**Background**

A space agency wants to survey Mars from orbit for several years and to set down a small lander on the way in. It needs a Mars orbiter spacecraft that carries the instruments, the lander and the radio link home. The agency supplies the instruments, the lander and a 400 N main engine.

**Goals**

- Carry about 110 kg of instruments that look at the planet, and a 60 kg lander, 924 mm across, that leaves at 0.3 m/s.
- Give the sounding radar a dipole antenna 40 m from tip to tip, and a second antenna of 7 m at right angles to it.
- Carry a high-gain dish at least 1.6 m across.
- Supply 500 W at Mars on a 28 V bus, with the solar array able to face the Sun while the body points elsewhere. Bridge an eclipse of one hour at full load.
- Turn the craft by 90 degrees within 30 minutes without spending propellant, even after one actuator has failed.

**Constraints**

- One craft is built. It is a premium product, and nothing can be repaired after launch.
- Dry mass is 666 kg. With 457 kg of storable two-liquid propellant, launch mass is 1,123 kg.
- The open solar array spans no more than 12 m.
- Folded for launch, the craft fits a clear circle of 4.5 m across the rocket's axis.
- The rocket loads it with 6 g along its axis and 2 g across at once. The lowest natural frequencies should be 15 Hz across and 35 Hz along.
- The launch adapter is of the 937 mm standard. How the craft is held on it and let go can be agreed with the launcher.
- It works in vacuum, in sunlight from Earth's distance to that of Mars. Propellant stays between 0 and 40 °C.

The designer's answer:

**Two tanks, one engine and a 937 mm ring**

The rocket pushes on a ring 937 mm across, and the heaviest things aboard are 457 kg of liquid. At mean densities of 0.88 and 1.44 kg/L, and equal volumes, that is about 394 L. I take two tanks of 267 L, 640 mm inside, which leaves room for gas.

The classic answer is a thrust tube on the ring with the tanks inside it. Each tank is 1.04 m long, so two end to end need 2.1 m along the rocket. Side by side they need only half of that. I put them either side of the engine, with their middles at the body's middle, and the body becomes a box of 1,300 x 1,900 x 2,160 mm, with its short side along the rocket.

The box is made of 25 mm aluminium honeycomb walls with 0.5 mm skins. Two inner shear walls and a tank floor carry the load. The floor has 0.8 mm skins on a dense core. A welded frame joins floor to ring: each of four feet has two struts to the floor and a third to the corner of floor and shear wall.

I expect the craft to come out heavy, so I size the frame for 1,220 kg fuelled. At 6 g that is 72 kN, or 18 kN a foot, before the 2 g across adds its tilt. An upright strut, 35 x 4 mm, has 390 mm² of metal. Under an estimated 27 kN it sees 70 MPa, and bending brings that to about 113 MPa. 6061 beside a weld yields at little over 100 MPa. So the whole frame is solution-treated and aged after welding, back to about 240 MPa, and only then machined. Pads and shoes have 10 mm vents, so no tube is shut in the furnace.

The ring sits behind the thruster wall, where a clamp band can't reach it. Four coned feet come through the wall instead and take M16 separation bolts. This needs an adapter made to suit.

The tanks are titanium grade 2: spun domes 2 mm thick, and rolled barrels of 4 mm. At 19 bar the barrel's hoop stress is 1.9 x 320 / 4 = 152 MPa, and at the 24 bar where the relief valve opens it is 192, against a yield of about 275. A stronger alloy would be lighter, but pure titanium spins and welds easily, and I need only four domes.

**Twelve metres of wing that must fold**

Cells on the body won't do. Its largest wall has 4.1 m², and 500 W at Mars takes about 9 m² of these cells. Two wings of four panels carry 24 cell fields, 11.4 m² in all, which give 16 x 27 + 8 x 26 = 640 W.

Each panel is 2,100 x 1,005 x 75 mm, and the tip panels are 10 mm shorter, with 0.3 mm aluminium skins on light honeycomb. Carbon skins would save mass, but aluminium is cut, folded and bonded without moulds.

A motor at each of the ten hinge lines would add ten things that can fail. I use torsion springs, with a sprung rod that locks each line open. At the end of travel a fold's two springs still give about 0.4 N m, and the lock's ramp takes at most an estimated 0.16. The rest must beat the pins' friction and the cold cables, whose drag is to be measured before release; if it is too much, the springs must be stronger. A viscous damper on each line keeps the arrival slow, at an estimated 1.5 degrees a second.

Folded, a wing's four panels weigh about 52 kg and pull with 3.1 kN at 6 g. I keep that off the drive. Four posts hold each stack, and each takes 765 N about 0.3 m from the wall, over 200 N m. A 25 mm wall can't take that locally, so each post goes on behind it as a stay to the shear wall, 319 mm further in. Thermal knives cut the ties.

**Turning the wings**

A slip ring would allow endless turning, but half a turn either way already reaches every angle about the wing's axis. A spiral cable wrap does that with no sliding contacts. A floating finger between pegs stops the wing at 181.6 degrees, before the cable is strained.

A wing has about 22 kg m² about its axis. Reaching 1.5 degrees a second in a tenth of a second takes 6 N m. The stepper gives 0.33 N m at 1 A. The spur stage of 17 to 100 teeth and the 50 to 1 strain wave reducer make 294 to 1, so at 64 % efficiency 62 N m reach the wing. The reducer is good for 51, and I rate the drive at 50. If friction is lower, a stall against the stops can reach 78 N m, which the reducer has to bear as a rare peak. Its maker must confirm that, or the motor's current must come down.

Near the end of its fuel, with the lander gone, the engine pushes the craft at 400 / 703 = 0.57 m/s². The panels then load the drive with about 90 N m of bending. Its two bearings stand 101 mm apart and take 0.9 kN each, against 7.5 kN.

**Forty metres of antenna**

Thirteen rigid tubes of 38 mm, hinged end to end, would stack 494 mm deep. A thin glass and aramid tube with slots at its folds flattens to 19 mm, so the stack is 247 mm, and the slots act as hinge, spring and lock. Each half of the dipole lies folded on the far wall in four combs, under straps that are cut. A spring turns its root out. It still gives 0.2 N m when open, and a catch then holds the boom against the thrusters. The 7 m antenna lies in a box flush in the instrument wall.

**Pointing, heat and wiring**

The dish is fixed and the body turns, which saves two more drives. Four reaction wheels of 12 N m s stand in a pyramid, 35 degrees off the wing axis, so any three still control every axis. Eight 10 N thrusters unload them.

Film blankets cover the outside. Eight radiators stand on 6 mm insulating spacers, and five aluminium bridges of 25 W each lead heat to those on the side walls. The engine sits in a gilded steel cone with a quilt behind it.

The wings' cables leave the body through their drives. Most other looms that go outside plug into sockets set in the skins, so those outside fittings, but for the welded thrusters, can be changed on the shut body.

For one craft no mould or die pays. Skins are laser-cut, drive parts turned, hinge leaves milled, dish shells spun. Valves, bearings, reducers, cells and most electronics are bought; the motor boards are made for this craft.

Assembly starts with the tank floor. Tanks, engine and frame go on it, then the thruster wall, shear walls and lander rib, and the pipework, but for its joints to the thrusters, is welded and tested in the open. The shear walls' units and the wheels follow, then the other outer walls, each held a hand's width off while its looms are plugged in. Blankets, radiators and outside fittings come next, with the thrusters welded to their pipes, and booms and wings last.

**Against the brief**

- Instruments, lander and its 0.3 m/s: met by seats for 107 kg of instruments, radar antennas included, where about 110 are asked, and for the 924 mm lander, and by a bought ejector made for 60 kg and 0.3 m/s; the release is to be tested.
- Radar: met at 40.0 m and 7 m; the unfolding is to be tested.
- Dish: met, 1.81 m for 1.6.
- Power: met at first, 640 W for 500, from new cells that face the Sun squarely. The wings turn about one axis only, so the body must also roll about its line of sight until they lie square to the Sun. The cells' ageing is to be tested. It shares the spare 140 W with the regulator's losses and recharging after an eclipse, and whether that is enough to the end has to be worked out.
- Eclipse: met. Three batteries hold 1,620 Wh, and an hour takes 500.
- Turning: with one wheel lost, 12 x sin 35° = 6.9 N m s turns about 3,000 kg m² at 0.13 degrees a second, so 90 degrees takes about 13 minutes of the 30 allowed. Met by sum; the long booms' swaying is to be tested.
- Propellant: met, 534 L for 394.
- Dry mass: missed. I estimate 763 kg, so launch mass is 1,220 kg. The same propellant then gives about 10 % less change of speed. Aluminium where carbon could serve is one cause. Walls and panels need carbon skins and the tanks a stronger titanium alloy, at the price of moulds and harder forming. If that doesn't save the 97 kg and what the stiffening adds, can the agency launch the heavier craft?
- Span: met at nominal size, 11,980 mm; to be measured on the open wings. Eight panels of full length would reach 12,000 mm, with nothing left for tolerances, so each tip panel ends 10 mm earlier at its free edge, where no cells lie.
- Folded size: met. The stacks' corners lie on a circle of 2 x √(1,572² + 976²) = 3.7 m, inside the 4.5.
- Launch loads: to be tested. The worst strut has 113 x 1.25 = 141 MPa against 240, if a welded coupon confirms the heat treatment.
- Frequencies: missed. I estimate 9 and 14 Hz across and 28 Hz along. The launcher must analyse craft and rocket together, and the body must be stiffened at more mass, to about (15 / 9)² = 2.8 times across and (35 / 28)² = 1.6 times along. Which of frame, tank floor and shear walls gives most has to be worked out first; the wings' posts need it too, for even on a rigid body the folded stacks ring at an estimated 35 Hz along.
- Adapter: to be tested with the launcher. The ring is 937 mm across, but its four bolts lie on a 907 mm circle and need an adapter top made to suit.
- Propellant temperature: missed in the worst case. I estimate 11 to 22 °C, but -2 °C if the blankets insulate poorly. The tank heaters must be made strong enough for that case too; whether aged cells and the distribution unit, which passes 500 W, can feed them has to be worked out.
- Years of work in vacuum and sunlight, without repair: not shown. The wheels' grease and seals and the batteries need life tests, and the craft a run in a vacuum chamber under a Sun lamp. I must also work out whether one fault in the only power control or distribution unit ends the mission.

One more weak spot is mine: the motor boards use commercial chips, which radiation may harm. Before release they must survive the mission's dose on a test bench, or give way to hardened ones.

The model that follows still lacks three changes: the lighter skins and tanks, the stiffer body and the stronger tank heaters. All three hold up its release.

design.py (build123d, millimetres) builds the pieces and their assembly, and ends with product, the parts list, where each made piece names the folder of its shop programs. Part 1 of 5:

FILE: design.py
"""Orbiter: honeycomb body, two folding solar wings on stepper drives, four reaction wheels and a 40 m radar dipole."""
import math
from collections import defaultdict, namedtuple

from build123d import *


# ---------------------------------------------------------------- Sizes
# Body. Places count from its middle, which stands half a dipole above the floor.
DIPOLE = 40000
LIFT = DIPOLE / 2
BX, BY, BZ = 650, 950, 1080  # half sizes over the skins
WALL, SKIN, BLANKET = 25, 0.5, 0.5  # sandwich wall, its skins and the blanket over it
IX, IY, IZ = BX - WALL, BY - WALL, BZ - WALL
SHEAR_Y, FLOOR_X = 581, 150  # inner faces of the shear walls, instrument side of the tank floor
FLOOR_SKIN, LIGHT_CORE, WALL_CORE, DENSE_CORE = 0.8, 26, 72, 130  # kg/m3 of the honeycombs, which shear at 0.26, 1.4 and 3 MPa; the floor has the dense one
WELL_X, WELL_Y, WELL_Z, LINER = -99, -249, 99, 1  # back, side and bottom of the instrument well
BOLT_HOLE, BOLT_SINK, BOLT_SINK_D, EDGE_DEPTH = 6.2, 12, 10, 15  # counterbored and edge inserts
COLLAR_D, SKIN_HOLE = 12.5, 14  # each insert's bare collars come up flush through the skins, so that screws clamp and earth metal on metal
GROMMET_BORES, GROMMET_WALL = (9, 28), 1.5
SKIN_SOCKET_D, SKIN_PLUG_D, SKIN_WEB = 20, 15, 6  # no lead passes an outer wall: the loom plugs into a keyed socket from inside, and the fitting from outside
FOOT = 4  # flange of every bought unit
PRESS, SMALL_PRESS = 0.03, 0.02  # reamed under a pin's size
CLEAR = {3: 3.4, 4: 4.5, 5: 5.5, 6: 6.6}
PITCH = {3: 0.5, 4: 0.7, 5: 0.8, 6: 1, 16: 2}
HEAD = {3: (5.5, 2.5), 4: (7, 3), 5: (8.5, 4), 6: (10, 5)}  # ISO 4762: head diameter, key

# Thrust frame: a ring of the 937 mm standard behind the thruster wall. From each of its four feet two struts run to the floor at a tank's skirt, and a third to a shoe on floor and shear wall
# It is made for 6 g along the rocket and 2 g across. After welding, the whole frame is solution-treated, quenched, straightened and aged back to T6, and only then machined.
LAUNCH_D, LAUNCH_W, LAUNCH_T, LAUNCH_BOLTS, LOBE_D, LOBE_PCD, LOBE_BOLTS = 937, 30, 12, 24, 130, 110, 8
STRUT_D, STRUT_WALL, STRUT_STEP, STRUT_REACH = 35, 4, 28, 745  # each pair stands a step to either side of its foot; the slanted one ends that far out along the tanks' line
WALL_STRUT_WALL, WALL_STRUT_STEP, WALL_STRUT_END = 8, 36, 38  # it starts a step from its foot, and ends that far from the shear wall
STRUT_PAD_D, STRUT_PAD_T, STRUT_PAD_PCD, SHOE_W, SHOE_L = 96, 8, 78, 78, 140
STRUT_VENT = 10  # through each pad and shoe into its strut, so that no tube is shut in the furnace and the quench drains
RING_STOCK, PAD_STOCK = 3, 2  # faced off ring, pads and shoes once the frame is welded and aged
SEAT_D, SEAT_FLANGE_D, SEAT_FLANGE, SEAT_PROUD, SEAT_THREAD, SEAT_PILOT = 40, 76, 8, 4, 16, (20, 5)
# Two separation switches lie flush in the thruster wall, inside the ring. A pin on the adapter holds each plunger in until the craft has left
SWITCH_Z, SWITCH_D, SWITCH_FLANGE, SWITCH_SCREWS, SWITCH_TAIL, PLUNGER_D, PLUNGER_L, PLUNGER_TRAVEL = 400, 16, (20, 56, 14), 40, 24, 6, 12, 5

# Seams: half the length that their screws span, and how many. Bonded cleats join the shear walls to floor and thruster wall for good
# At launch no screw takes over 1.3 kN in shear, which is where a seam would slip on 6.5 kN of preload.
FLOOR_SHEAR, FLOOR_DECK, SHEAR_DECK, SHEAR_THRUST, SHEAR_NADIR, DECK_END, DECK_SIDE, END_SIDE = (1000, 11), (520, 11), (560, 15), (900, 13), (960, 11), (880, 15), (550, 7), (1000, 9)
CLEAT_W, CLEAT_T, CLEAT_L, CLEAT_SHIFT = 25, 2, 1700, 170

# Radiators: outlines in x and z on the wing walls; middle, size and notches on the top deck
# The blanket runs on under every plate, and glass-epoxy spacers hold it clear. Only bridges behind the hot units lead heat into the wing walls' plates
# The top plates are the instruments' cold sinks and take nothing from the deck; their heat pipes are left off
# Each bridge passes 25 W. The tank bay stays at 22 C in full work near the Earth, and at 11 C at Mars on 270 W and 210 W of heaters.
SIDE_PLATE, TOP_PLATE, TOP_RADIUS = 15, 50, 8
SPACER_D, SPACER_H, SPACER_INSET, BRIDGE_D = 12, 6, (40, 65), 100
SPOOL_D, SPOOL_FLANGE, SPOOL_NECK = 40, 1, 10  # a plate's spacers are spools, whose flanges spread its launch load over the light core
SIDE_SPACERS = {"Main radiator": [*((x, z) for x in (-520, 10, 540) for z in (965, 520, 60)), (540, -280), (-190, -290), *((x, z) for x in (60, 450) for z in (-650, -975))],
                "Branched radiator": [(-570, 10), (-50, 10), (570, 10), (-570, -415), (-50, -480), (-50, -980)], "Plain radiator": [(300, -320), (565, -320), (565, -810), (300, -980)]}
BRIDGES = {"Main radiator": [(-380, 870), (-380, 700), (250, -150)], "Branched radiator": [(230, 20)], "Plain radiator": [(315, -860)]}
SIDE_RADIATORS = {
    "Main radiator": (-1, [(-570, 1015), (-570, -330), (10, -330), (10, -1025), (500, -1025), (500, -330), (590, -330), (590, 1015)]),
    "Branched radiator": (1, [(-620, 100), (-620, -80), (-190, -80), (-190, -350), (-620, -350), (-620, -480), (-190, -480), (-190, -1030), (95, -1030), (95, -80), (620, -80), (620, 100)]),
    "Plain radiator": (1, [(255, -275), (255, -1030), (530, -1030), (530, -860), (610, -860), (610, -275)])}
TOP_RADIATORS = {  # a notch is (side in y, middle in x, width, depth)
    "Edge radiator": ((15, -785), (740, 300), [(1, 80, 310, 75)]),
    "Small radiator": ((-345, -98), (510, 280), []),
    "Large radiator": ((-345, 302), (510, 500), []),
    "Side radiator": ((15, 315), (190, 470), []),
    "Narrow radiator": ((-225, 740), (150, 360), [])}

# Wings
AXIS_X, AXIS_Z = -315, -165
PANEL_OFFSET = -90  # the panels' middle from the drive axis, in x
PANEL_W, PANEL_L, PANEL_T, PANEL_GAP, PANELS = 2100, 1005, 75, 10, 4
PANEL_SKIN, PANEL_RADIUS = 0.3, 1
TIP_TRIM = 10  # each tip panel is that much shorter at its free edge, which leaves the span 20 for tolerances
FIELD_W, FIELD_L, FIELD_PITCH, CELL_T, FILM_T = 550, 865, 715, 0.6, 0.25
ROOT_Y, FIRST_FOLD_Y, HINGE_X = 1170, 1945, 640
APEX_Y, ELBOW_X, ELBOW_Y = 1215, 855, 1610
TUBE, TUBE_WALL, BAR_W, BAR_WALL = 35, 1.5, 50, 2
PAD_W, PAD_H, PAD_T = 120, 50, 12
APEX_H, APEX_REACH, APEX_FACE = 45, 64, 44
ARM_ANGLE = math.degrees(math.atan2(ELBOW_Y - APEX_Y, ELBOW_X))
ARM_L = math.hypot(ELBOW_X, ELBOW_Y - APEX_Y) - APEX_REACH
LEG_L = FIRST_FOLD_Y - PANEL_GAP / 2 - ELBOW_Y
ELBOW_MITRE = (90 - ARM_ANGLE) / 2

# Wing hinge: the axis is X, the fixed leaf lies at -Y, the panel under the axis
# The root opens in 46 s and the folds in 67 s. They arrive at 1.5 degrees a second or less, with 25 N m at the root and 330 N on an insert.
RISE = 3  # axis above the panel's face
LEAF_W, LEAF_H, LEAF_FRONT, LEAF_BACK, LEAF_SCREW_X = 120, PANEL_T + RISE, 25, 35, 48
LEAF_SCREW_Z = -RISE - PANEL_T / 2
KNUCKLE_R, KNUCKLE_FOOT, LEAF_FILLET, TOE_Z, HORN_H, HORN_W = 13, 20, 8, -45, 35, 10
FIXED_LUG, MOVING_LUG, FLOATING_LUG = (17, 29), (29.2, 37.2), (31.7, 39.7)  # the second hinge of a fold floats, for panels 90 K apart
RAMP, RAMP_ANGLE, RAMP_TOP = 5.6, 20, TOE_Z + 3  # lead-in that takes the lock rod's tip and pushes it all the way back
RAMP_DEPTH = RAMP / math.tan(math.radians(RAMP_ANGLE))
PIN_D, PIN_PLAY, PIN_EYE, PIN_ENDS = 10, 0.07, 10.2, (-42, 58)  # it slides in by hand; the fixed leaf's eyes let it lean 4 mrad. Pin, lock rod and ramp carry 0.015 of PTFE
PIN_FLAT, PIN_FLATS, SET_SCREW_L, SET_SCREW_ANGLE = 4, (-30, 40), 8, 55  # a flat from each end, for the moving leaf's set screw and the damper's rotor
DAMPER_D, DAMPER_X, DAMPER_ROTOR_D, DAMPER_FOOT, DAMPER_SCREW = 34, (40, 59), 24, 5, (50, -26)
WIRE, COIL_R, COILS, COIL_PITCH, SPRING_LEG = 2, 7, 15, 2.08, 33  # 4 N mm a degree
PRELOAD, ROOT_PRELOAD = 50, 130  # degrees: each hinge line gives 440 N mm or more, and its lock's ramp takes 80, or 160 at a friction of 0.4 with the film worn off
COIL_L = COILS * COIL_PITCH
LOCK_Z, LOCK_D, LOCK_PLAY, LOCK_TAIL, LOCK_TRAVEL, LOCK_DEPTH = -58, 7, 0.1, 5, 6, 5
LOCK_SPRING_D, LOCK_WIRE, LOCK_COILS, LOCK_FREE = 9, 0.7, 22, 40  # 1.1 N seated, 2 N pushed back
CLIP_GROOVE, CLIP_D, CLIP_T = 6, 12, 0.7  # DIN 6799
LOCK_SPRING_L = 2 * FIXED_LUG[0] - CLIP_T

# Hold-downs, four a wing: the folded panels stand on posts by cup-and-cone bushes, drawn down by aramid ties that thermal knives cut
# Each post goes on behind the wall as a stay to the shear wall, so that its moment enters both as a pair of forces along their skins. The drive carries only the yoke.
# At launch a foot takes 215 N m and a screw 2 kN, and a bush 82 N m, which is 0.9 MPa in its block. The stack rings at 35 Hz along the rocket.
HOLD_X, HOLD_Y = (FIELD_PITCH / 2, -105), 260  # from a panel's middle: between two cell fields, and in the middle one
STACK_PITCH = PANEL_T + 2 * RISE
STACK_Y, STACK_Z = ROOT_Y + STACK_PITCH, AXIS_Z - STACK_PITCH / 2 - (FIRST_FOLD_Y - ROOT_Y) + (PANEL_L + PANEL_GAP) / 2  # seat and middle of the folded stack
HOLD_DOWNS = [(AXIS_X + PANEL_OFFSET + x, STACK_Z + k * HOLD_Y) for k in (1, -1) for x in HOLD_X]
BUSH_D, BUSH_BORE, CONE_D, CONE_H, FIELD_HOLE, TIE_D, CAP_H = 40, 24, 34, 3, 48, 4, 6
BLOCK_D = 100  # each bush is potted in a block of dense core that is bonded to both skins
HOLD_POST_D, HOLD_POST_WALL, HOLD_FOOT_D, HOLD_FOOT_T, HOLD_FOOT_BORE, HOLD_PCD, KNIFE_H, KNIFE_SPIGOT = 70, 2, 116, 8, 56, 96, 40, 30
HOLD_POST_L = STACK_Y - BY - HOLD_FOOT_T - KNIFE_H
STAY_FLANGE_T, STAY_HOLE, STAY_HOLE_Y = 10, 12, IY - 35  # the knife's loom leaves the stay by that hole
STAY_L = IY - SHEAR_Y - WALL - 2 * STAY_FLANGE_T

# Wing drive: Z runs outward from the wall's outer skin
NOSE_D, NOSE_Z, DRIVE_FLANGE_D, DRIVE_FLANGE_Z, DRIVE_PCD, CASE_PCD = 130, 85, 184, -33, 168, 142
THIN_BORE, THIN_OD, THIN_W, THIN_INNER, THIN_OUTER = 101.6, 114.3, 6.35, 105, 111  # angular contact pair, and the shoulders on its rings
FRONT_BEARING_Z, REAR_BEARING_Z = 76, -WALL
THIN_SEAT, THIN_HOUSING = THIN_BORE - 0.02, THIN_OD + 0.05  # sliding fits, which stay free from 35 C down to the -15 C that the drive's heater keeps
NIP = 0.4  # hub and case stand this far off their seats, so that their screws clamp the rings and set the matched pair's preload
SHAFT_END_Z, NECK_D, SHAFT_BORE, HUB_PILOT, HUB_PCD = ROOT_Y - LEAF_BACK - BY, 80, 72, 82, 92
HARNESS_D, NECK_HOLE_Z, DRUM_D, DRUM_HOLE_Z, RESOLVER_HOLE_Z = 14, 150, 48, -52, -57
WRAP_R, WRAP_EIGHTHS, WRAP_Z = (47, 31), 15, -48  # the cable's spiral: half a turn winds it to R 31 or opens it to R 53
# The wrap's hard stops: a finger floats on the hub's drum between two pegs, and meets a third in the case, so that the wing stops just past half a turn either way
FINGER_T, FINGER_W, FINGER_RING_D, FINGER_REACH, FINGER_FLARE, FINGER_PLAY, FINGER_GAP = 6, 10, 70, 54, 9, 0.3, 0.2
STOP_PEG_D, STOP_PEG_L, HUB_PEG_ANGLE, CASE_PEG_R = 5, 14, 20, 50.5
CIRCLIP_T, CIRCLIP_GROOVE, CIRCLIP_SLOT, CIRCLIP_BACK, CIRCLIP_LUG, CIRCLIP_HOLE, CIRCLIP_GAP = 1.75, 45.5, 1.85, 5, (5, 6.9), 2.5, 6  # DIN 471
RESOLVER_Z, RESOLVER_W, RESOLVER_OD, RESOLVER_GAP_D, STEM_D = -78, 16, 100, 66, 40
CUP_Z, CUP_BORE, CUP_PCD, CUP_BOSS, CUP_D, CUP_WALL, CUP_SCREWS = -84, 20, 30, 5.3, 63, 1, 8  # high-torque strain wave set, size 25
SPLINE_Z, SPLINE_D, SPLINE_W, SPLINE_PCD, SPLINE_SCREWS, REDUCER = -105.8, 85, 10, 75, 16, 50
GENERATOR_D, GENERATOR_HUB, GENERATOR_L, GENERATOR_BORE = 60, 25, 15.2, 11
BALL_BORE, BALL_OD, BALL_W, BALL_INNER, BALL_OUTER = 12, 28, 8, 15, 24  # bearing 6001, and the shoulders on its rings
GEAR_CASE_D, GEAR_ROOM_D, GEAR_FLOOR_Z, GEAR_RIM_Z, COVER_PCD = 128, 114, -133, -156, 121
COVER_IN_Z, COVER_OUT_Z = -154, -166
MODULE, WHEEL_TEETH, PINION_TEETH, BACKLASH, GEAR_Z, WHEEL_FACE, PINION_FACE = 0.6, 100, 17, 0.04, -141, 7, 8
GEAR_CENTRES = MODULE * (WHEEL_TEETH + PINION_TEETH) / 2  # the teeth run in vacuum grease
NEMA_SIDE, NEMA_L, NEMA_HOLES, NEMA_PILOT, NEMA_SHAFT, NEMA_FLAT, NEMA_SHAFT_L = 42.3, 48, 31, 22, 5, 2, 24  # NEMA 17
KEY_L, INPUT_KEY, INPUT_KEY_SEAT, INPUT_KEY_Z = 10, 4, 2.5, (-113.5, -147.5)  # DIN 6885
PCB_T, STANDOFF = 1.6, 8
STEPPER_BOARD, STEPPER_BOARD_X, STEPPER_BOARD_HOLES = (76, 92), -28, [(x, y) for x in (-36, 2) for y in (-38, 38)]

# Reaction wheel, 12 N m s at 4300 rpm: Z runs up from the base's underside
BASE_D, BASE_FLANGE, BASE_WALL_D, BASE_H, BASE_FLOOR, BASE_BOSS_D, BASE_PCD = 270, 8, 244, 28, 5, 90, 258
LEDGE_Z, LEDGE_D, BASE_BORE, SEAL_Z, SEAL_CORD, SEAL_GROOVE_D = 12, 208, 234, 20, 4, 238.5  # the cord is squeezed 0.9, and 0.35 in the widest lid
BELL_FOOT_D, BELL_Z, BELL_FOOT, BELL_D, BELL_PCD, BELL_TOP = 84, 3.5, 6, 58, 72, 52
STATOR_D, STATOR_BORE, STATOR_Z, STACK, ROTOR_D, ROTOR_BORE, SLOTS, POLES = 50, 35, 24, 8, 33.8, 26, 18, 20  # frameless motor 50 x 8
LOWER_BEARING_Z, UPPER_BEARING_Z, WAVE_H, WAVE_POCKET_D, SNUB = -4.5, 40, 1.4, 26.6, 0.1  # a shoulder round the wave washer stops the rotor's lift at launch
RIM_D, RIM_BORE, RIM_Z, RIM_TOP, WEB, WEB_RISE, FLY_HUB_D, FLY_HUB_Z, FLY_TOP, FLY_BORE = 230, 206, 30, 62, 4, 10, 30, 62, 76, 10
SPOKES, SPOKE_W, WINDOW_R, WINDOW_CORNER, BALANCE_HOLES = 6, 18, (36, 101), 9, 24
SPEED_MARKS, MARK_D, MARK_DEPTH = 24, 6, 1.5  # under the rim, 2.4 above the speed sensors
FLY_KEY, FLY_KEY_SEAT = 3, 1.8  # DIN 6885
LID_T, LID_BORE, LID_SHOULDER, LID_TOP, LID_CROWN_D, LID_RADIUS = 1.5, 244.7, 72, 90, 60, 12  # closed in a chamber, on nitrogen at an eighth of an atmosphere
WHEEL_BOARD_D, WHEEL_BOARD_BORE, WHEEL_BOARD_PCD = 230, 92, 220
PLUG_D, PLUG_R, PLUG_OUT = 16, 70, 20
WHEEL_PLACES = [(-400, 380, 0), (10, 380, 90), (10, 780, 180), (-400, 780, 270)]
Tent = namedtuple("Tent", "slope width thickness foot screw_y")
TILT, WHEEL_TENT, SENSOR_TENT = 35, Tent(280, 280, 3, 28, 125), Tent(90, 100, 2, 22, 40)

# Propulsion, behind the thruster wall
TANK_R, BARREL_L, DOME_LIP, POLE_R, PORT_D = 320, 394, 5, 36, 40  # 267 litres
DOME_T, BARREL_T = 2, 4
PROPELLANT = {1: "Oxidiser", -1: "Fuel"}  # the heavier one lies opposite the dry craft's centre of mass
VANES, VANE_W, VANE_T, VANE_GAP, TRAP_D, TRAP_H = 4, 40, 1.5, 0.3, 68, 140  # in free fall the vanes wick the liquid to a screened trap over the outlet
HEATER_T, TANK_HEATER_W, WALL_HEATER = 0.3, 80, (150, 50)
TANK_AT, SKIRT_D, SKIRT_T, SKIRT_PCD, SKIRT_BOLTS, SKIRT_START, SKIRT_HOLE = (100, 520), 700, 3, 678, 8, 33, 7
PORT_FLANGE_D, PORT_FLANGE, PORT_L, STUB_D, PORT_TIP = 70, 5, 24, 10, 10
DOME_H = math.sqrt(TANK_R ** 2 - POLE_R ** 2)
POLE_X = BARREL_L / 2 + DOME_LIP + DOME_H + DOME_T
PIPE_D, PIPE_WALL, PIPE_BEND = 6.35, 0.9, 20  # bursts at four times the helium's 276 bar
CLAMP_D, CLAMP_CLIP, CLAMP_MOUTH, CLAMP_Z, CLAMP_Y = 12, 1.2, 5.6, (140, 480, 820), {1: (720,), -1: (130, -300, -690)}  # the feeds ring at 50 Hz or more
OUTLET_CLIP = 0.65  # of the way from the tank to its valves
SERVICE_FLANGE, SERVICE_D, SERVICE_SCREWS, SERVICE_FLATS, SERVICE_CAP = (28, 64, 14), 22, 44, (17, 11), 16  # fill and drain valves: spanner flats and port stand clear of the wall
SERVICE_PORTS = {"Oxidiser fill valve": 18, "Fuel fill valve": 16, "Oxidiser vent valve": 14, "Fuel vent valve": 12, "Helium fill valve": 10}  # no hose fits another's thread
# The gas lines are clamped to the far shear wall and the lander's rib, and ring at 80 Hz or more
GAS_OFF, HELIUM_OFF, FAN_X, HELIUM_X, GAS_RISE, FUEL_JOG_X, SERVICE_Z = 30, 65, 10, -215, 90, (-200, -280), (-630, -560, -490)
SERVICE_CLAMP_X, HELIUM_CLAMP_Z, OXIDISER_CLAMP_Z, OXIDISER_CLAMP_X, FUEL_CLAMP_X, FUEL_CLAMP_Y = (-60, -330), (-670, -440), (-130, 170, 470), (-280, -565), -370, (330, -40)
HELIUM_AT, HELIUM_D, HELIUM_L, HELIUM_NOSE = (400, -790), 300, 650, 300  # 35 litres inside a wall of 6.5; its outlet end stands that far off its flange
ENGINE_AT = (-35, 0)  # within 35 mm of the centre of mass all through the burn, the lander being gone
ENGINE_L, NOZZLE_D, THROAT_D, ENGINE_HEAD_D, ENGINE_PCD, ENGINE_INLET = 465, 244, 32, 160, 130, (195, 70)
# The engine stands in a gilded cone that throws its heat out of the wall's opening; a quilt behind that keeps it from tanks, pipes and bonds.
SHIELD_Z, SHIELD_BORE, SHIELD_D, SHIELD_L, SHIELD_T, SHIELD_PCD, SHIELD_PLATE, QUILT = 70, 250, (296, 440), 400, 1, 270, (300, 10), 8
QUILT_SCREWS, QUILT_ROWS = 6, (0.15, 0.85)  # the cone reaches 430 C, so the quilt is screwed on, with all-metal lock nuts
# The cover guards the engine on the ground only, and is pulled off before the fairing is shut. Four hook-and-loop pads hold it with 100 N, and a notched foam plug centres it in the nozzle; neither shuts air in
ENGINE_HOLE, ENGINE_COVER_D, COVER_PAD, COVER_TRAVEL = 476, 520, (18, 40, 1.25), 400
CLOSURE_D, CLOSURE_T, CLOSURE_VENT = 240, 25, 20
VALVE_Y, VALVE_BLOCK, REGULATOR_AT, STUB_L = 490, (140, 110, 70), (430, -380), 15
FEED_X, OUTLET_X, GAS_X, ENGINE_X = {1: 560, -1: 575}, 595, -595, 330  # levels at which the pipes run
THRUSTER_Y, THRUSTER_Z, THRUSTER_PITCH, THRUSTER_D, THRUSTER_REACH, INLET_PITCH, THRUSTER_LEAD = 850, 965, 52, 36, 230, 24, (34, 26)
CANT = 15  # the nozzles lean outward along the wings, so that two opposite corners give 5 N m of pure roll
HAT_W, HAT_SPAN, HAT_H, HAT_FOOT, HAT_T = 110, 116, 110, 20, 2

DISH_AT, DISH_D, DISH_DEPTH, DISH_T, DISH_FLAT_D, DISH_BORE, DISH_STEPS = (-405, 0), 1810, 320, 0.8, 200, 40, 23
DISH_CORE = 15
DISH_HUB_H, DISH_HUB_D, DISH_FLANGE_D, DISH_FLANGE_PCD, DISH_PCD, DISH_HUB_TOP = 21, 190, 240, 218, 164, 12
RIBS, RIB_START, RIB_T, RIB_H = 9, 18, 2, 6
FOCAL = (DISH_D ** 2 - DISH_FLAT_D ** 2) / (16 * DISH_DEPTH)
FOCUS = FOCAL - DISH_FLAT_D ** 2 / (16 * FOCAL)  # above the flat middle
FEED_D, FEED_FLANGE_D, SPLASH_D = 60, 186, 140  # horn and splash plate have their phase centre at the focus

# Fittings on the outside
LANDER_AT, LANDER_D, LANDER_RIM, LANDER_H = (-40, -370), 924, 150, 360
# The lander sits on its ejector by a spigot, which the ejector's pin holds until it is fired
EJECTOR_FLANGE_D, EJECTOR_PCD, EJECTOR_D, EJECTOR_H, LANDER_SPIGOT, EJECTOR_PIN, EJECTOR_STROKE, LANDER_TRAVEL = 400, 376, 350, 30, (60, 24), 10, 12, 600
# A rib between the shear walls carries it, and arches over the fuel tank: its depth at each distance from the tank's axis
# On it the lander rings at 58 Hz against the body, and at 28 Hz with the whole craft; each g puts 8 MPa in the skins and 130 N on a screw.
RIB_SKIN = 1.5
LANDER_RIB, RIB_SCREWS_X, RIB_SCREWS_Y = [(80, 120), (210, 185), (300, 300)], (-590, -510, -430, -350), (-510, -370, -230, -140, -75, -5, 60, 150, 290, 430, 530)
UHF_AT, UHF_DISC_D, UHF_DISC_T, UHF_BASE_D, UHF_L = [(560, -185), (-630, -185)], 520, 1.5, 200, 325
STAR_CAMERAS, SUN_SENSORS = [(150, -560, 0), (190, -405, 90)], [(530, -110, 0), (530, 95, 0)]
SENSOR_D, SENSOR_L, SENSOR_FOOT, SENSOR_HOLES = 58, 205, 70, 52
ION_AT, ION_BOX, PEG_D, PEG_L = (-805, -680), (170, 175, 150), 36, 120
MAST_AT, MAST_D = (15, -1015), 44
IMAGER_AT, CUP_AT, CAMERA_AT = (-850, -950), (690, 876), (150, 110)
UMBILICAL_AT = (450, -450)  # under the dish deck

# Radar. For launch each dipole's root is turned back along the far wall, and its 13 lengths are folded flat in its own plane, 250 deep, one stack over the other
BOOM_X, PEDESTAL, BOOM_OFF, PIVOT_Z, BOOM_STOW = {1: 585, -1: 510}, {1: 0, -1: 62}, 50, 930, 180
BOOM_D, BOOM_WALL, BOOM_FOLD, FIRST_BOOM_FOLD, FOLD_SLOT = 38, 0.4, 1530, 1700, (130, 22)
BOOM_LENGTHS, BOOM_FLAT = 13, (19, 49)  # a flattened tube: thick and wide
CRADLE_Z, CRADLE_T, CRADLE_BACK, CRADLE_SLOT, CRADLE_FINGER, CRADLE_FOOT, CRADLE_FEET = (520, 170, -170, -520), 12, 250, 51, 10, 8, (225, 629)
STRAP_KNIFE, STRAP_KNIFE_X, STRAP_SOCKET_X, STRAP_T = (44, 36, 20), 298, 195, 2
PEDESTAL_D, PEDESTAL_BORE, LEAD_AT, LEAD_HIGH = 88, 56, 57, (88, 68)
TERMINAL, SADDLE, TERMINAL_AT = (10, 20, 5), (32, 44, 0.8), 75  # from the tube's root: its wires end there, 25 past the earthed sleeve, and take the lead's core
ROOT_PLATE, ROOT_PLATE_T, ROOT_SCREW, POST_D, POST_L, PEG_PIN, PEG_PIN_L, LEG_AT = 90, 8, 36, 10, 60, 4, 20, 28
TANG_W, TANG_T, TANG_L, SLEEVE_D, TAPER_FROM, TAPER_TO, SPIGOT_L, PIVOT_D = 40, 12, 45, 52, 150, 290, 50, 8
PIVOT_JOURNAL = PIVOT_D - 0.09  # with room for nickel and dry film
POST_AT, LEG_PIN_X = (TANG_W + POST_D) / 2, COIL_R + (WIRE + PEG_PIN) / 2
CATCH_D, CATCH_PIN, CATCH_Y, CATCH_DEPTH, CATCH_TRAVEL = 8, 5, 33, 4, 5  # rises behind the open tang, against the 1 N m that the thrusters put on a boom
CATCH_X = -(TANG_W + CATCH_PIN) / 2 - 0.2
CATCH_TURN = math.degrees(math.atan2(-CATCH_X, CATCH_Y) + math.asin(TANG_W / 2 / math.hypot(CATCH_X, CATCH_Y)))  # its bevel lies square to the tang's edge as that crosses it
BOX_L, BOX_DEEP, BOX_Y, LAYER, BOARD_T, END_T, END_PROUD = 1420, 92, 824, 54, 6, 5, 2
BOX_W = LAYER + 2 * BOARD_T
DOOR_T, ROD_D, DOOR_OPEN, DOOR_RIB, DOOR_GAP, DOOR_CURL = 1, 6, 120, 15, 3, 240
CURL_R = ROD_D / 2 + 0.05 + DOOR_T
ROD_Y = CURL_R * math.tan(math.radians(DOOR_OPEN / 2))  # from the wall whose edge stops the open door
LATCH_L, LATCH_W, LATCH_T, CROSS_PIN, RELEASE_PIN, RELEASE_TRAVEL, RELEASE_SCREWS = 40, 12, 5, 2, 4, 6, (58, 74)
ROD_L, DOOR_L = BOX_L + 2 * END_T + LATCH_T + 0.3, BOX_L - 2  # both are titanium, so that the door stays straight in Sun and shadow
MONOPOLE_FOLDS, MONOPOLE_FOLD, MONOPOLE_FLAT, MONOPOLE_ROOT = 5, 1370, (30, 10), 20

# Bought electronics and instruments: what is sold, size, grams
UNITS = {
    "Power control unit": ("power control unit, array regulator to 28 V bus, 650 W", (300, 250, 150), 10500),
    "Power distribution unit": ("power distribution unit, 28 V latching current limiters, 500 W", (300, 250, 150), 9000),
    "Battery": ("lithium-ion battery 24 V 22.5 Ah with cell protection, thermistors and a 10 W heater with thermostat", (260, 190, 110), 7500),
    "Transponder": ("S and X band transponder 28 V 25 W", (250, 170, 100), 6000),
    "Amplifier": ("X band travelling wave tube amplifier 28 V 120 W", (360, 110, 80), 3500),
    "Radio switch unit": ("radio frequency distribution unit with diplexers", (240, 160, 80), 5000),
    "Computer": ("control and data management unit 28 V 20 W", (280, 220, 170), 9500),
    "Memory": ("solid state mass memory 10 Gbit, 28 V 12 W", (260, 200, 150), 8000),
    "Interface unit": ("remote terminal and attitude interface unit, RS-485 and valve drivers, 28 V 15 W", (260, 200, 130), 8500),
    "Radar electronics": ("sounding radar transmitter and receiver 28 V 60 W", (240, 160, 150), 10000),
    "Inertial unit": ("inertial measurement unit, three laser gyros, 28 V 20 W", (200, 180, 130), 4500),
    "Lander relay": ("UHF lander relay transceiver 28 V 15 W", (220, 180, 130), 9000),
    "Release driver": ("heater and release driver unit, thermostat outputs and armed firing circuits, 28 V 100 W", (180, 160, 80), 1800),
    "Umbilical box": ("skin connector box with umbilical and battery charge sockets and arming plugs", (120, 80, 60), 500),
    "Neutral particle imager": ("energetic neutral atom imager 28 V 8 W", (150, 130, 150), 6000),
    "Monitoring camera": ("visual monitoring camera 28 V 2 W", (60, 50, 100), 430)}
INSTRUMENTS = {"Stereo camera": ("high resolution stereo camera 28 V 45 W", 20000), "Mineral spectrometer": ("visible and infrared mapping spectrometer 28 V 27 W", 29000),
               "Fourier spectrometer": ("planetary Fourier spectrometer 28 V 35 W", 31000), "Ultraviolet spectrometer": ("ultraviolet and infrared atmosphere spectrometer 28 V 18 W", 5000)}
INSTRUMENT_BOX, INSTRUMENT_Y, INSTRUMENT_Z, INSTRUMENT_PITCH, LENS_D, LENS_L = (240, 180, 230), -420, 225, 230, 100, 35
EAR, SOCKET_Z, SOCKET_L, PLUG_WINDOW = 16, 45, 12, (36, 100)
LANE_X, LANE, LANES, PIN_PITCH, STAY_ROOM = {-1: -173, 1: -153, 0: -215}, 5, 49, 7, HOLD_POST_D / 2 + 5  # the looms run side by side between the units of each side, and clear of the stays
CROSS_Z, BUNDLE, BUNDLE_GAP = -990, 4, 22  # or cross the body under the tanks, in bundles
WALL_RUN, SHEAR_RUN, THRUST_RUN, NADIR_RUN, DECK_RUN, RELAY_RUN, SWITCH_RUN = IY - SOCKET_Z, SHEAR_Y + WALL + SOCKET_Z, 500, -570, 1020, -140, 590  # levels of the looms
STEPPER_PLUGS = {"bus": (-52, 0), "motor": (0, -22), "resolver": (-22, -34)}
WHEEL_PADS, MOTOR_PIN_PITCH = {"bus": (26, PLUG_R), "motor": (62, 0), "hall": (54, 24)}, 3.96
FLAT_CABLE, FLAT_RUN_X, CELL_LEAD, CELL_LEAD_X = 2, (300, 420), 1, 900
WING_PLUG, WING_PLUG_AT, HEATER_WIRE_OFF = (60, 24, 10), 500, Vector(-4, 4, 4)

GOLD, GREY, BLACK = "#a67c12", "#9c9c9c", "#1a1a1a"
UP, DOWN = Vector(0, 0, 1), Vector(0, 0, -1)
X, Y, Z = Vector(1, 0, 0), Vector(0, 1, 0), Vector(0, 0, 1)
ON_BASE = (Align.CENTER, Align.CENTER, Align.MIN)
FLIP = Rot(0, 180, 0)


# ---------------------------------------------------------------- Features
# A set of like holes. kind: drilled, reamed, or tapped (d is then the thread, depth its length; blind ones are drilled on).
Holes = namedtuple("Holes", "at along d depth kind blind", defaults=("drilled", False))


def ring(d, count, z=0, start=0):
    return [(d / 2 * math.cos(a), d / 2 * math.sin(a), z) for a in (math.radians(start + k * 360 / count) for k in range(count))]


def corners(x, y, z=0):
    return [(i * x, j * y, z) for i in (-1, 1) for j in (-1, 1)]


def spaced(half, count):
    return [half * (2 * k / (count - 1) - 1) for k in range(count)]


def rectangle(u0, u1, v0, v1):
    return [(u0, v0), (u1, v0), (u1, v1), (u0, v1)]


def drill(*sets):
    for holes in sets:
        if holes.at:
            with Locations(*[Plane(at, z_dir=-Vector(holes.along)) for at in holes.at]):
                Hole(holes.d / 2, holes.depth)
                if holes.blind and holes.kind == "tapped":
                    Hole((holes.d - PITCH[holes.d]) / 2, holes.depth + 3 * PITCH[holes.d])


def threads(*sets):
    return [{"male": False, "d": h.d, "pitch": PITCH[h.d], "from": list(at), "to": list(Vector(at) + Vector(h.along) * h.depth)} for h in sets if h.kind == "tapped" for at in h.at]


def profile(outside, inside=None):
    """The closed half section (radius, z) of a turned piece. Both lists give (diameter, z) or (diameter, z, chamfer) with z rising."""
    loop = [*outside, *(inside or [(0, outside[0][1]), (0, outside[-1][1])])[::-1]]
    points, out = [Vector(p[0] / 2, p[1]) for p in loop], []
    for k, p in enumerate(points):
        ends = [p + (q - p).normalized() * loop[k][2] for q in (points[k - 1], points[(k + 1) % len(points)])] if len(loop[k]) > 2 else [p]
        out += [(q.X, q.Y) for q in ends]
    return out


def flat(points, plane=Plane.XY):
    """A sketch of that polygon."""
    area = sum(a[0] * b[1] - a[1] * b[0] for a, b in zip(points, [*points[1:], points[0]]))
    with BuildSketch(plane) as sketch:
        Polygon(*(points if area > 0 else points[::-1]), align=None)
    return sketch.sketch


def turned(section, *holes):
    with BuildPart() as piece:
        revolve(flat(section, Plane.XZ), Axis.Z)
        drill(*holes)
    return piece.part


def sleeve(d, bore, z0, z1):
    return turned(profile([(d, z0), (d, z1)], [(bore, z0), (bore, z1)]))


def round_tube(d, wall, length, mitre=0):
    """Lies along Z from the origin. Both ends are cut to the same mitre, and rise toward +X."""
    lean = math.tan(math.radians(mitre)) * d
    with BuildPart() as tube:
        add(sleeve(d, d - 2 * wall, -d, length + d))
        extrude(flat([(-d, -lean), (d, lean), (d, length + lean), (-d, length - lean)], Plane.XZ), d, both=True, mode=Mode.INTERSECT)
    return tube.part


def pierced(part, places, d):
    """A flat piece with holes right through it."""
    with BuildPart() as piece:
        add(part)
        with Locations(*places):
            Cylinder(d / 2, 4 * PANEL_T, mode=Mode.SUBTRACT)
    return piece.part


def other_face(points, thickness):
    """The corners of a sheet's second face, where the metal lies to the left of the first."""
    points = [Vector(*p) for p in points]
    lefts = [Z.cross(b - a).normalized() for a, b in zip(points, points[1:])]
    return [tuple(p + (a + b) * (thickness / (1 + a.dot(b))))[:2] for p, a, b in zip(points, [lefts[0], *lefts], [*lefts, lefts[-1]])]


def spun(mandrel, thickness, *holes):
    """A shell that lies outside that mandrel, given as (radius, z) from the middle outward."""
    return turned(mandrel + other_face(mandrel[::-1], thickness), *holes)


def bent_strip(points, thickness, radius, plane):
    """The section of a bent sheet: the points are the corners of one face, and the metal lies to their left."""
    other = other_face(points, thickness)
    with BuildSketch(plane) as strip:
        add(flat(points + other[::-1]))
        for k, r in enumerate(radius if isinstance(radius, tuple) else [radius] * (len(points) - 2), 1):
            before, here, after = (Vector(*p) for p in points[k - 1:k + 2])
            inner, outer = (other[k], here) if (here - before).cross(after - here).Z > 0 else (here, other[k])
            fillet(strip.vertices().sort_by_distance(inner)[0], r)
            fillet(strip.vertices().sort_by_distance(outer)[0], r + thickness)
    return strip.sketch


def quadrant(radius, centre, start, steps):
    """Points (radius, z) on a sphere about (0, centre), from that angle off its lower pole to its equator."""
    return [(radius * math.sin(a), centre - radius * math.cos(a)) for a in (start + (math.pi / 2 - start) * k / steps for k in range(steps + 1))]


def notched(width, length, notches):
    """A rectangle with notches (side, middle, width, depth) in the edges that run along X."""
    with BuildSketch() as outline:
        Rectangle(width, length)
        for side, middle, wide, deep in notches:
            with Locations((middle, side * length / 2)):
                Rectangle(wide, 2 * deep, mode=Mode.SUBTRACT)
    return outline.sketch


def tray(width, length, height, thickness, radius, notches):
    """A skin with its top at z = 0 and its four edges folded down."""
    relief = radius + thickness + 1
    with BuildPart() as skin:
        for plane, span, run in ((Plane.XZ, width, length), (Plane.YZ, length, width)):
            hoop = bent_strip([(span / 2, -height), (span / 2, 0), (-span / 2, 0), (-span / 2, -height)], thickness, radius, plane)
            extrude(hoop, run / 2 - relief, both=True)
        for side, middle, wide, deep in notches:
            with Locations((middle, side * length / 2)):
                Box(wide, 2 * deep, 3 * height, mode=Mode.SUBTRACT)
    return skin.part


def tray_core(width, length, height, thickness, radius, notches, inserts=()):
    """The honeycomb that fills a tray, clear of its bends."""
    inset = radius + thickness
    with BuildPart() as core:
        extrude(Pos(0, 0, -thickness) * notched(width - 2 * inset, length - 2 * inset, [(*n[:3], n[3] - inset) for n in notches]), height - thickness, dir=DOWN)
        drill(*inserts)
    return core.part

# ---------------------------------------------------------------- Standard parts
def make_screw(d, length):
    head, key = HEAD[d]
    with BuildPart() as screw:
        revolve(flat(profile([(d, -length, 0.12 * d), (d, 0), (head, 0), (head, d, 0.08 * d)]), Plane.XZ), Axis.Z)
        with BuildSketch(Plane.XY.offset(d)):
            RegularPolygon(key / 2, 6, major_radius=False)
        extrude(amount=-0.55 * d, mode=Mode.SUBTRACT)
    return screw.part


def make_set_screw():
    with BuildPart() as screw:
        revolve(flat(profile([(4, -SET_SCREW_L, 0.48), (4, 0)]), Plane.XZ), Axis.Z)
        with BuildSketch():
            RegularPolygon(1, 6, major_radius=False)
        extrude(amount=-2.5, mode=Mode.SUBTRACT)
    return screw.part


def make_nut():
    with BuildPart() as nut:
        with BuildSketch():
            RegularPolygon(3.5, 6, major_radius=False)
            Circle(2, mode=Mode.SUBTRACT)
        extrude(amount=3.2)
    return nut.part


def make_dowel(d, length):
    return turned(profile([(d, 0, 0.1 * d), (d, length, 0.1 * d)]))


def make_hardened_dowel(d, length):
    """ISO 8734: its lead of 15 degrees lies at z = 0."""
    lead = 0.16 * d
    return turned(profile([(d - 2 * lead * math.tan(math.radians(15)), 0), (d, lead), (d, length, 0.08 * d)]))


def make_clip():
    with BuildPart() as clip:
        with BuildSketch():
            Circle(CLIP_D / 2)
            Circle(CLIP_GROOVE / 2, mode=Mode.SUBTRACT)
            Rectangle(CLIP_D, 0.87 * CLIP_GROOVE, align=(Align.MIN, Align.CENTER), mode=Mode.SUBTRACT)
        extrude(amount=CLIP_T)
    return clip.part


def make_circlip():
    """As it sits in its groove, with its gap at -Y."""
    floor, (wide, high) = CIRCLIP_GROOVE / 2, CIRCLIP_LUG
    across = (CIRCLIP_GAP + wide) / 2
    with BuildPart() as clip:
        with BuildSketch():
            with Locations((0, 0.2 * CIRCLIP_BACK)):
                Circle(floor + 0.8 * CIRCLIP_BACK)
            Rectangle(CIRCLIP_GAP + 2 * wide, floor + high, align=(Align.CENTER, Align.MAX))
            Circle(floor + high, mode=Mode.INTERSECT)
            Circle(floor, mode=Mode.SUBTRACT)
            Rectangle(CIRCLIP_GAP, floor + high, align=(Align.CENTER, Align.MAX), mode=Mode.SUBTRACT)
            with Locations(*[(k * across, -floor - high / 2) for k in (-1, 1)]):
                Circle(CIRCLIP_HOLE / 2, mode=Mode.SUBTRACT)
        extrude(amount=CIRCLIP_T)
    return clip.part


def make_key(size):
    with BuildPart() as key:
        with BuildSketch():
            SlotOverall(KEY_L, size)
        extrude(amount=size)
        chamfer(key.edges().group_by(Axis.Z)[0] + key.edges().group_by(Axis.Z)[-1], 0.2)
    return key.part


def key_place(floor, z):
    return Plane((0, floor, z), x_dir=Z, z_dir=Y).location


def key_seat(size, floor, z):
    with BuildSketch(Plane(key_place(floor, z))) as seat:
        SlotOverall(KEY_L, size)
    return seat.sketch


def keyway(size, to):
    with Locations((0, to / 2, 0)):
        Box(size, to, 400, mode=Mode.SUBTRACT)


def make_ball_inner():
    return sleeve(17.1, BALL_BORE, 0, BALL_W)


def make_ball_outer():
    return turned(profile([(BALL_OD, 0, 0.3), (BALL_OD, BALL_W, 0.3)], [(17.7, 0), (17.7, BALL_W)]))


def make_thin_inner():
    return turned(profile([(107.7, 0), (107.7, THIN_W)], [(THIN_BORE, 0, 0.25), (THIN_BORE, THIN_W, 0.25)]))


def make_thin_outer():
    return turned(profile([(THIN_OD, 0, 0.25), (THIN_OD, THIN_W, 0.25)], [(108.2, 0), (108.2, THIN_W)]))


def make_end_washer():
    return sleeve(15, 5.3, 0, 1)


def make_standoff():
    return sleeve(6, 3.2, 0, STANDOFF)


# ---------------------------------------------------------------- Sandwich walls
class Wall:
    """Two like skins on a honeycomb core with potted inserts. u and v are the body's two axes that lie in it; side 1 is the side of the plane's normal."""

    def __init__(self, name, plane, at, outline, out=0, cover=None, skin=SKIN, density=WALL_CORE):
        self.name, self.plane, self.outline, self.out, self.cover, self.skin, self.density = name, plane.offset(at), outline, out, cover or outline, skin, density
        self.inserts = defaultdict(list)  # thread: places
        self.bolts, self.spools, self.edge_inserts, self.openings, self.bare, self.crossings = [], [], [], [], [], []

    def face(self, u, v, side, turn=0):
        return self.plane.location * Pos(u, v, WALL * (side > 0)) * Rot(0, 180 * (side < 0), 0) * Rot(0, 0, turn)

    def local(self, point):
        return self.plane.to_local_coords(Vector(point))

    def hole(self, u, v, d):
        self.openings.append(Pos(u, v) * Circle(d / 2))

    def leave_bare(self, place, shape):
        """Cuts the blanket back round a fitting."""
        self.bare.append(self.plane.location.inverse() * place * shape)

    def sketch(self):
        with BuildSketch() as cut:
            add(flat(self.outline))
            if self.openings:
                add(self.openings, mode=Mode.SUBTRACT)
        return cut.sketch

    def collars(self):
        return [(at.X, at.Y) for at in (*(at for places in self.inserts.values() for at in places), *(at for at, _ in self.bolts), *self.spools)]

    def core_holes(self):
        tapped = [Holes([(p.X, p.Y, WALL) for p in at], DOWN, d, WALL, "tapped") for d, at in self.inserts.items()]
        return tapped + [Holes([tuple(at)], along, 5, EDGE_DEPTH, "tapped", True) for at, along in self.edge_inserts]


def make_skin(wall):
    with BuildPart() as skin:
        with BuildSketch():
            add(wall.sketch())
            with Locations(*wall.collars()):
                Circle(SKIN_HOLE / 2, mode=Mode.SUBTRACT)
        extrude(amount=wall.skin)
    return skin.part


def make_core(wall):
    with BuildPart() as core:
        extrude(Pos(0, 0, wall.skin) * wall.sketch(), WALL - 2 * wall.skin, dir=UP)
        with Locations(*wall.collars()):
            Cylinder(COLLAR_D / 2, WALL, align=ON_BASE)
        drill(*wall.core_holes(), Holes([(at.X, at.Y, WALL) for at in wall.spools], DOWN, CLEAR[6], WALL))
        if wall.bolts:
            with Locations(*[Plane(at, z_dir=-along) for at, along in wall.bolts]):
                CounterBoreHole(BOLT_HOLE / 2, BOLT_SINK_D / 2, BOLT_SINK, WALL)
    return core.part


def make_blanket(wall):
    with BuildPart() as blanket:
        with BuildSketch():
            add(flat(wall.cover))
            add([Pos(0, 0, -shape.center().Z) * shape for shape in wall.bare], mode=Mode.SUBTRACT)
        extrude(amount=BLANKET)
    return blanket.part


def make_grommet(bore):
    outer = bore + 2 * GROMMET_WALL - 0.1
    return turned(profile([(outer, 0), (outer, WALL)], [(bore, 0, 0.8), (bore, WALL, 0.8)]))


def make_skin_socket():
    """A keyed socket to either side, flush with the skins."""
    deep = (WALL - SKIN_WEB) / 2
    with BuildPart() as socket:
        Cylinder(SKIN_SOCKET_D / 2 - 0.05, WALL, align=ON_BASE)
        with BuildSketch(Plane.XY, Plane.XY.offset(WALL - deep)):
            Circle(SKIN_PLUG_D / 2)
            with Locations((SKIN_PLUG_D / 2, 0)):
                Rectangle(3, 2, mode=Mode.SUBTRACT)
        extrude(amount=deep, mode=Mode.SUBTRACT)
    return socket.part


def angle_bar(width, thickness, length):
    """Lies along Z about the origin, with its legs along +X and +Y."""
    with BuildPart() as bar:
        extrude(flat([(0, 0), (width, 0), (width, thickness), (thickness, thickness), (thickness, width), (0, width)]), length / 2, both=True)
    return bar.part


def make_cleat():
    return angle_bar(CLEAT_W, CLEAT_T, CLEAT_L)


WELL_DEEP, WELL_WIDE, WELL_HIGH, WELL_CORNER = BX + WELL_X, SHEAR_Y + WELL_Y, BZ - WELL_Z, 4 * LINER
LENSES = [(INSTRUMENT_Y - WELL_Y, INSTRUMENT_Z + k * INSTRUMENT_PITCH - WELL_Z) for k in range(len(INSTRUMENTS))]
WELL_BLANKETS = {"side": (-WELL_DEEP, -WELL_CORNER, WELL_CORNER, WELL_HIGH), "back": (1 - WELL_WIDE, -WELL_CORNER, WELL_CORNER, WELL_HIGH), "floor": (-WELL_DEEP, -WELL_CORNER, 1 - WELL_WIDE, -WELL_CORNER)}


def make_well_blanket(face):
    with BuildPart() as blanket:
        with BuildSketch():
            add(flat(rectangle(*WELL_BLANKETS[face])))
            if face == "back":
                with Locations(*LENSES):
                    Circle(LENS_D / 2 + 1, mode=Mode.SUBTRACT)
        extrude(amount=BLANKET)
    return blanket.part


def make_well_liner():
    """Back, side and bottom of the well; its origin is their outer corner."""
    deep, wide, high, relief = WELL_DEEP, WELL_WIDE, WELL_HIGH, 3 * LINER
    with BuildPart() as liner:
        extrude(bent_strip([(0, -wide), (0, 0), (-deep, 0)], LINER, LINER, Plane.XY.offset(relief)), high - relief, dir=UP)
        extrude(bent_strip([(-deep, 0), (0, 0), (0, high)], LINER, LINER, Plane.XZ.offset(relief)), wide - relief, dir=-Y)
        drill(Holes([(0, *at) for at in LENSES], -X, LENS_D + 6, LINER))
    return liner.part


# The thrust frame's Z runs inward from the thruster wall, and its X along the line through both tanks.
NODE = (LAUNCH_D - LAUNCH_W) / 2 * math.cos(math.radians(45))
STRUT_H, STRUT_RUN = IX - FLOOR_X - WALL - LAUNCH_T - STRUT_PAD_T, STRUT_REACH - NODE - STRUT_STEP
STRUT_L, STRUT_LEAN = math.hypot(STRUT_H, STRUT_RUN), math.degrees(math.atan2(STRUT_RUN, STRUT_H))
FRAME_TURN = math.degrees(math.atan2(TANK_AT[1], TANK_AT[0]))
FEET = corners(NODE, NODE)
LAUNCH_HOLES = Holes([at for at in ring(LAUNCH_D - LAUNCH_W, LAUNCH_BOLTS) if all(math.dist(at, foot) > LOBE_D / 2 + COLLAR_D for foot in FEET)]
                     + [(x + u, y + v, 0) for x, y, _ in FEET for u, v, _ in ring(LOBE_PCD, LOBE_BOLTS, 0, 180 / LOBE_BOLTS)], UP, 5, LAUNCH_T, "tapped")
PILOT_HOLES = Holes(FEET, UP, SEAT_PILOT[0], LAUNCH_T)
# The wall struts leave their feet along the frame's Y. The frame lies askew between the shear walls, so two reach further than the others.
WALL_STRUT_RUN = {kind: (SHEAR_Y - WALL_STRUT_END - k * NODE * math.cos(math.radians(FRAME_TURN))) / math.sin(math.radians(FRAME_TURN)) - NODE - WALL_STRUT_STEP for kind, k in (("Short", 1), ("Long", -1))}
WALL_STRUTS = {kind: (math.hypot(STRUT_H, run), math.degrees(math.atan2(run, STRUT_H))) for kind, run in WALL_STRUT_RUN.items()}  # length and lean
# The shoe's leg along Y lies on the floor, and that along X on the shear wall, where its bond takes up what the screws leave.
SHOE_HOLES = Holes([(STRUT_PAD_T, y, z) for y in (26, 66) for z in (-50, 50)], -X, 7, STRUT_PAD_T)
SHOE_THREADS = Holes([(x, 0, z) for x in (36, 66) for z in (-55, -20, 20, 55)], Y, 5, STRUT_PAD_T, "tapped")
SHOE_VENT = Holes([(STRUT_PAD_T, WALL_STRUT_END, 0)], -X, STRUT_VENT, STRUT_PAD_T)
SEAT_HOLES = Holes(ring(2 * STRUT_STEP, 4, SEAT_FLANGE), DOWN, CLEAR[6], SEAT_FLANGE)
LOBE_HOLES = Holes([(x + u, y + v, 0) for x, y, _ in FEET for u, v, _ in SEAT_HOLES.at], UP, 6, LAUNCH_T, "tapped")
STRUT_PAD_HOLES = Holes(ring(STRUT_PAD_PCD, 4, STRUT_PAD_T, 45), DOWN, 7, STRUT_PAD_T)
SEAT_H = WALL + SEAT_PROUD
SEPARATION_FOOT = profile([(SEAT_PILOT[0] - 0.05, -SEAT_PILOT[1], 0.5), (SEAT_PILOT[0] - 0.05, 0), (SEAT_FLANGE_D, 0, 0.5), (SEAT_FLANGE_D, SEAT_FLANGE, 0.5), (SEAT_D, SEAT_FLANGE), (SEAT_D, SEAT_H, CONE_H)])
SEPARATION_THREAD = Holes([(0, 0, SEAT_H)], DOWN, SEAT_THREAD, SEAT_H + SEAT_PILOT[1], "tapped")


def make_launch_ring():
    with BuildPart() as frame:
        with BuildSketch():
            Circle(LAUNCH_D / 2)
            Circle(LAUNCH_D / 2 - LAUNCH_W, mode=Mode.SUBTRACT)
            with GridLocations(2 * NODE, 2 * NODE, 2, 2):
                Circle(LOBE_D / 2)
        extrude(amount=LAUNCH_T)
        drill(LAUNCH_HOLES, LOBE_HOLES, PILOT_HOLES)
    return frame.part


def make_upright_strut():
    return round_tube(STRUT_D, STRUT_WALL, STRUT_H)


def make_slanted_strut():
    return round_tube(STRUT_D, STRUT_WALL, STRUT_L, STRUT_LEAN)


def make_wall_strut(kind):
    return round_tube(STRUT_D, WALL_STRUT_WALL, *WALL_STRUTS[kind])


def make_strut_shoe():
    with BuildPart() as shoe:
        add(angle_bar(SHOE_W, STRUT_PAD_T, SHOE_L))
        drill(SHOE_VENT, SHOE_HOLES, SHOE_THREADS)
    return shoe.part


def make_strut_pad():
    """The hole in its middle vents the strut."""
    return turned(profile([(STRUT_PAD_D, 0), (STRUT_PAD_D, STRUT_PAD_T)], [(STRUT_VENT, 0), (STRUT_VENT, STRUT_PAD_T)]), STRUT_PAD_HOLES)


def make_separation_foot():
    return turned(SEPARATION_FOOT, SEAT_HOLES, SEPARATION_THREAD)


SWITCH_THREADS = Holes([(0, k * SWITCH_SCREWS / 2, 0) for k in (-1, 1)], DOWN, 5, SWITCH_FLANGE[2], "tapped")


def plunger_section(play=0, stroke=0):
    foot = WALL - PLUNGER_L
    return [(PLUNGER_D + 2 + play, foot - stroke), (PLUNGER_D + 2 + play, foot + 3), (PLUNGER_D + play, foot + 3), (PLUNGER_D + play, WALL)]


def make_switch_body():
    """Its origin lies on the wall's inner face, and its lead leaves by its tail."""
    bore = plunger_section(0.1, PLUNGER_TRAVEL)
    with BuildPart() as body:
        revolve(flat(profile([(SWITCH_D, -SWITCH_TAIL, 1), (SWITCH_D, WALL, 0.5)], [(0, -SWITCH_TAIL), (0, bore[0][1]), *bore]), Plane.XZ), Axis.Z)
        with BuildSketch():
            SlotOverall(SWITCH_FLANGE[1], SWITCH_FLANGE[0], rotation=90)
        extrude(amount=-SWITCH_FLANGE[2])
        drill(SWITCH_THREADS)
    return body.part


def make_switch_plunger():
    return turned(profile(plunger_section()))


def make_spacer():
    return sleeve(SPACER_D, CLEAR[5], 0, SPACER_H)


def make_radiator_spacer():
    return turned(profile([(SPOOL_D, 0), (SPOOL_D, SPOOL_FLANGE), (SPOOL_NECK, SPOOL_FLANGE), (SPOOL_NECK, SPACER_H - SPOOL_FLANGE), (SPOOL_D, SPACER_H - SPOOL_FLANGE), (SPOOL_D, SPACER_H)],
                          [(CLEAR[5], 0), (CLEAR[5], SPACER_H)]))


def make_heat_bridge():
    return turned(profile([(BRIDGE_D, 0), (BRIDGE_D, SPACER_H)]))


def side_radiator(name, z0, z1):
    side, outline = SIDE_RADIATORS[name]
    with BuildPart() as plate:
        with BuildSketch(Plane.XY.offset(z0)):
            add(flat(outline))
            if side < 0:
                with Locations((AXIS_X, AXIS_Z)):
                    Circle(NOSE_D / 2 + 2, mode=Mode.SUBTRACT)
            else:
                with Locations((BOOM_X[-1], -PIVOT_Z)):
                    Circle(LEAD_AT + SKIN_SOCKET_D / 2 + 3, mode=Mode.SUBTRACT)
            with Locations(*HOLD_DOWNS):
                Circle(HOLD_FOOT_D / 2 + 4, mode=Mode.SUBTRACT)
        extrude(amount=z1 - z0)
    return plate.part


def make_side_radiator_face(name):
    return side_radiator(name, 0, SKIN)


def make_side_radiator_core(name):
    return side_radiator(name, 0, SIDE_PLATE - SPACER_H - SKIN)


def make_top_radiator_face(name):
    _, size, notches = TOP_RADIATORS[name]
    return tray(*size, TOP_PLATE - SPACER_H, SKIN, TOP_RADIUS, notches)


def make_top_radiator_core(name):
    _, size, notches = TOP_RADIATORS[name]
    return tray_core(*size, TOP_PLATE - SPACER_H, SKIN, TOP_RADIUS, notches)


# ---------------------------------------------------------------- Solar panels and yoke
def hinge_notches(tip):
    return [(side, x, LEAF_W + 2, LEAF_BACK - PANEL_GAP / 2) for side in ((-1,) if tip else (-1, 1)) for x in (-HINGE_X, HINGE_X)]


def panel_length(tip):
    return PANEL_L - TIP_TRIM * bool(tip)


def panel_inserts(tip):
    return [Holes([(x + k * LEAF_SCREW_X, side * (panel_length(tip) / 2 - deep), -PANEL_T / 2) for k in (-1, 1)], Y * -side, 6, 14, "tapped") for side, x, _, deep in hinge_notches(tip)]


def bush_places(tip=0):
    """tip is the side of the wing that a tip panel ends, and 0 for the others, which serve both wings."""
    return [((tip or 1) * x, k * HOLD_Y) for x in HOLD_X for k in (-1, 1)]


def panel_bores(tip):
    """The same places from the piece's own middle, which lies further in on a tip panel."""
    return [(x, y + TIP_TRIM / 2 * bool(tip)) for x, y in bush_places(tip)]


def make_panel_tray(tip=0):
    return pierced(tray(PANEL_W, panel_length(tip), PANEL_T - 2 * PANEL_SKIN, PANEL_SKIN, PANEL_RADIUS, hinge_notches(tip)), panel_bores(tip), BUSH_D + 1)


def make_panel_core(tip=0):
    return pierced(tray_core(PANEL_W, panel_length(tip), PANEL_T - PANEL_SKIN, PANEL_SKIN, PANEL_RADIUS, hinge_notches(tip), panel_inserts(tip)), panel_bores(tip), BLOCK_D + 0.3)


def make_bush_block():
    return sleeve(BLOCK_D, BUSH_D + 0.3, PANEL_SKIN, PANEL_T - PANEL_SKIN)


def make_panel_back(tip=0):
    with BuildPart() as back:
        extrude(notched(PANEL_W, panel_length(tip), hinge_notches(tip)), PANEL_SKIN)
    return pierced(back.part, panel_bores(tip), BUSH_D + 1)


def make_field(thickness):
    with BuildPart() as field:
        Box(FIELD_W, FIELD_L, thickness, align=ON_BASE)
    return field.part


def make_middle_field(thickness):
    return pierced(make_field(thickness), bush_places()[2:], FIELD_HOLE)


def make_wing_plug():
    with BuildPart() as plug:
        Box(*WING_PLUG, align=ON_BASE)
        chamfer(plug.edges().group_by(Axis.Z)[-1], 2)
    return plug.part


def box_tube(width, wall, length, start=0, end=0):
    """Lies along X from the origin; start and end are mitres, which shift the +Y side toward +X."""
    lean = [math.tan(math.radians(a)) * width for a in (start, end)]
    with BuildPart() as tube:
        with BuildSketch(Plane.YZ.offset(-width)):
            Rectangle(width, TUBE)
            Rectangle(width - 2 * wall, TUBE - 2 * wall, mode=Mode.SUBTRACT)
        extrude(amount=length + 2 * width)
        extrude(flat([(-lean[0], -width), (length - lean[1], -width), (length + lean[1], width), (lean[0], width)]), TUBE, both=True, mode=Mode.INTERSECT)
    return tube.part


def make_yoke_arm():
    return box_tube(TUBE, TUBE_WALL, ARM_L, end=-ELBOW_MITRE)


def make_yoke_leg():
    return box_tube(TUBE, TUBE_WALL, LEG_L, start=ELBOW_MITRE)


BAR_L = 2 * ELBOW_X - TUBE
BAR_VENT = Holes([(BAR_L / 2, 0, -TUBE / 2)], UP, 4, 2 * BAR_WALL)


def make_yoke_bar():
    with BuildPart() as bar:
        add(box_tube(BAR_W, BAR_WALL, BAR_L))
        drill(BAR_VENT)
    return bar.part


PAD_HOLES = Holes([(k * LEAF_SCREW_X, 0, PAD_T) for k in (-1, 1)], DOWN, 6, PAD_T, "tapped")
APEX_FRONT = ROOT_Y + LEAF_BACK - APEX_Y
APEX_HOLES = Holes([(k * LEAF_SCREW_X, APEX_FRONT, 0) for k in (-1, 1)], Y, 6, 12, "tapped", True)


def make_hinge_pad():
    with BuildPart() as pad:
        with BuildSketch():
            RectangleRounded(PAD_W, PAD_H, 4)
        extrude(amount=PAD_T)
        drill(PAD_HOLES)
    return pad.part


def apex_outline():
    along = X.rotate(Axis.Z, ARM_ANGLE)
    near, far = (along * APEX_REACH + Z.cross(along) * k * APEX_FACE / 2 for k in (-1, 1))
    half = [(near.X, APEX_FRONT), (near.X, near.Y), (far.X, far.Y)]
    return half + [(-x, y) for x, y in half[::-1]]
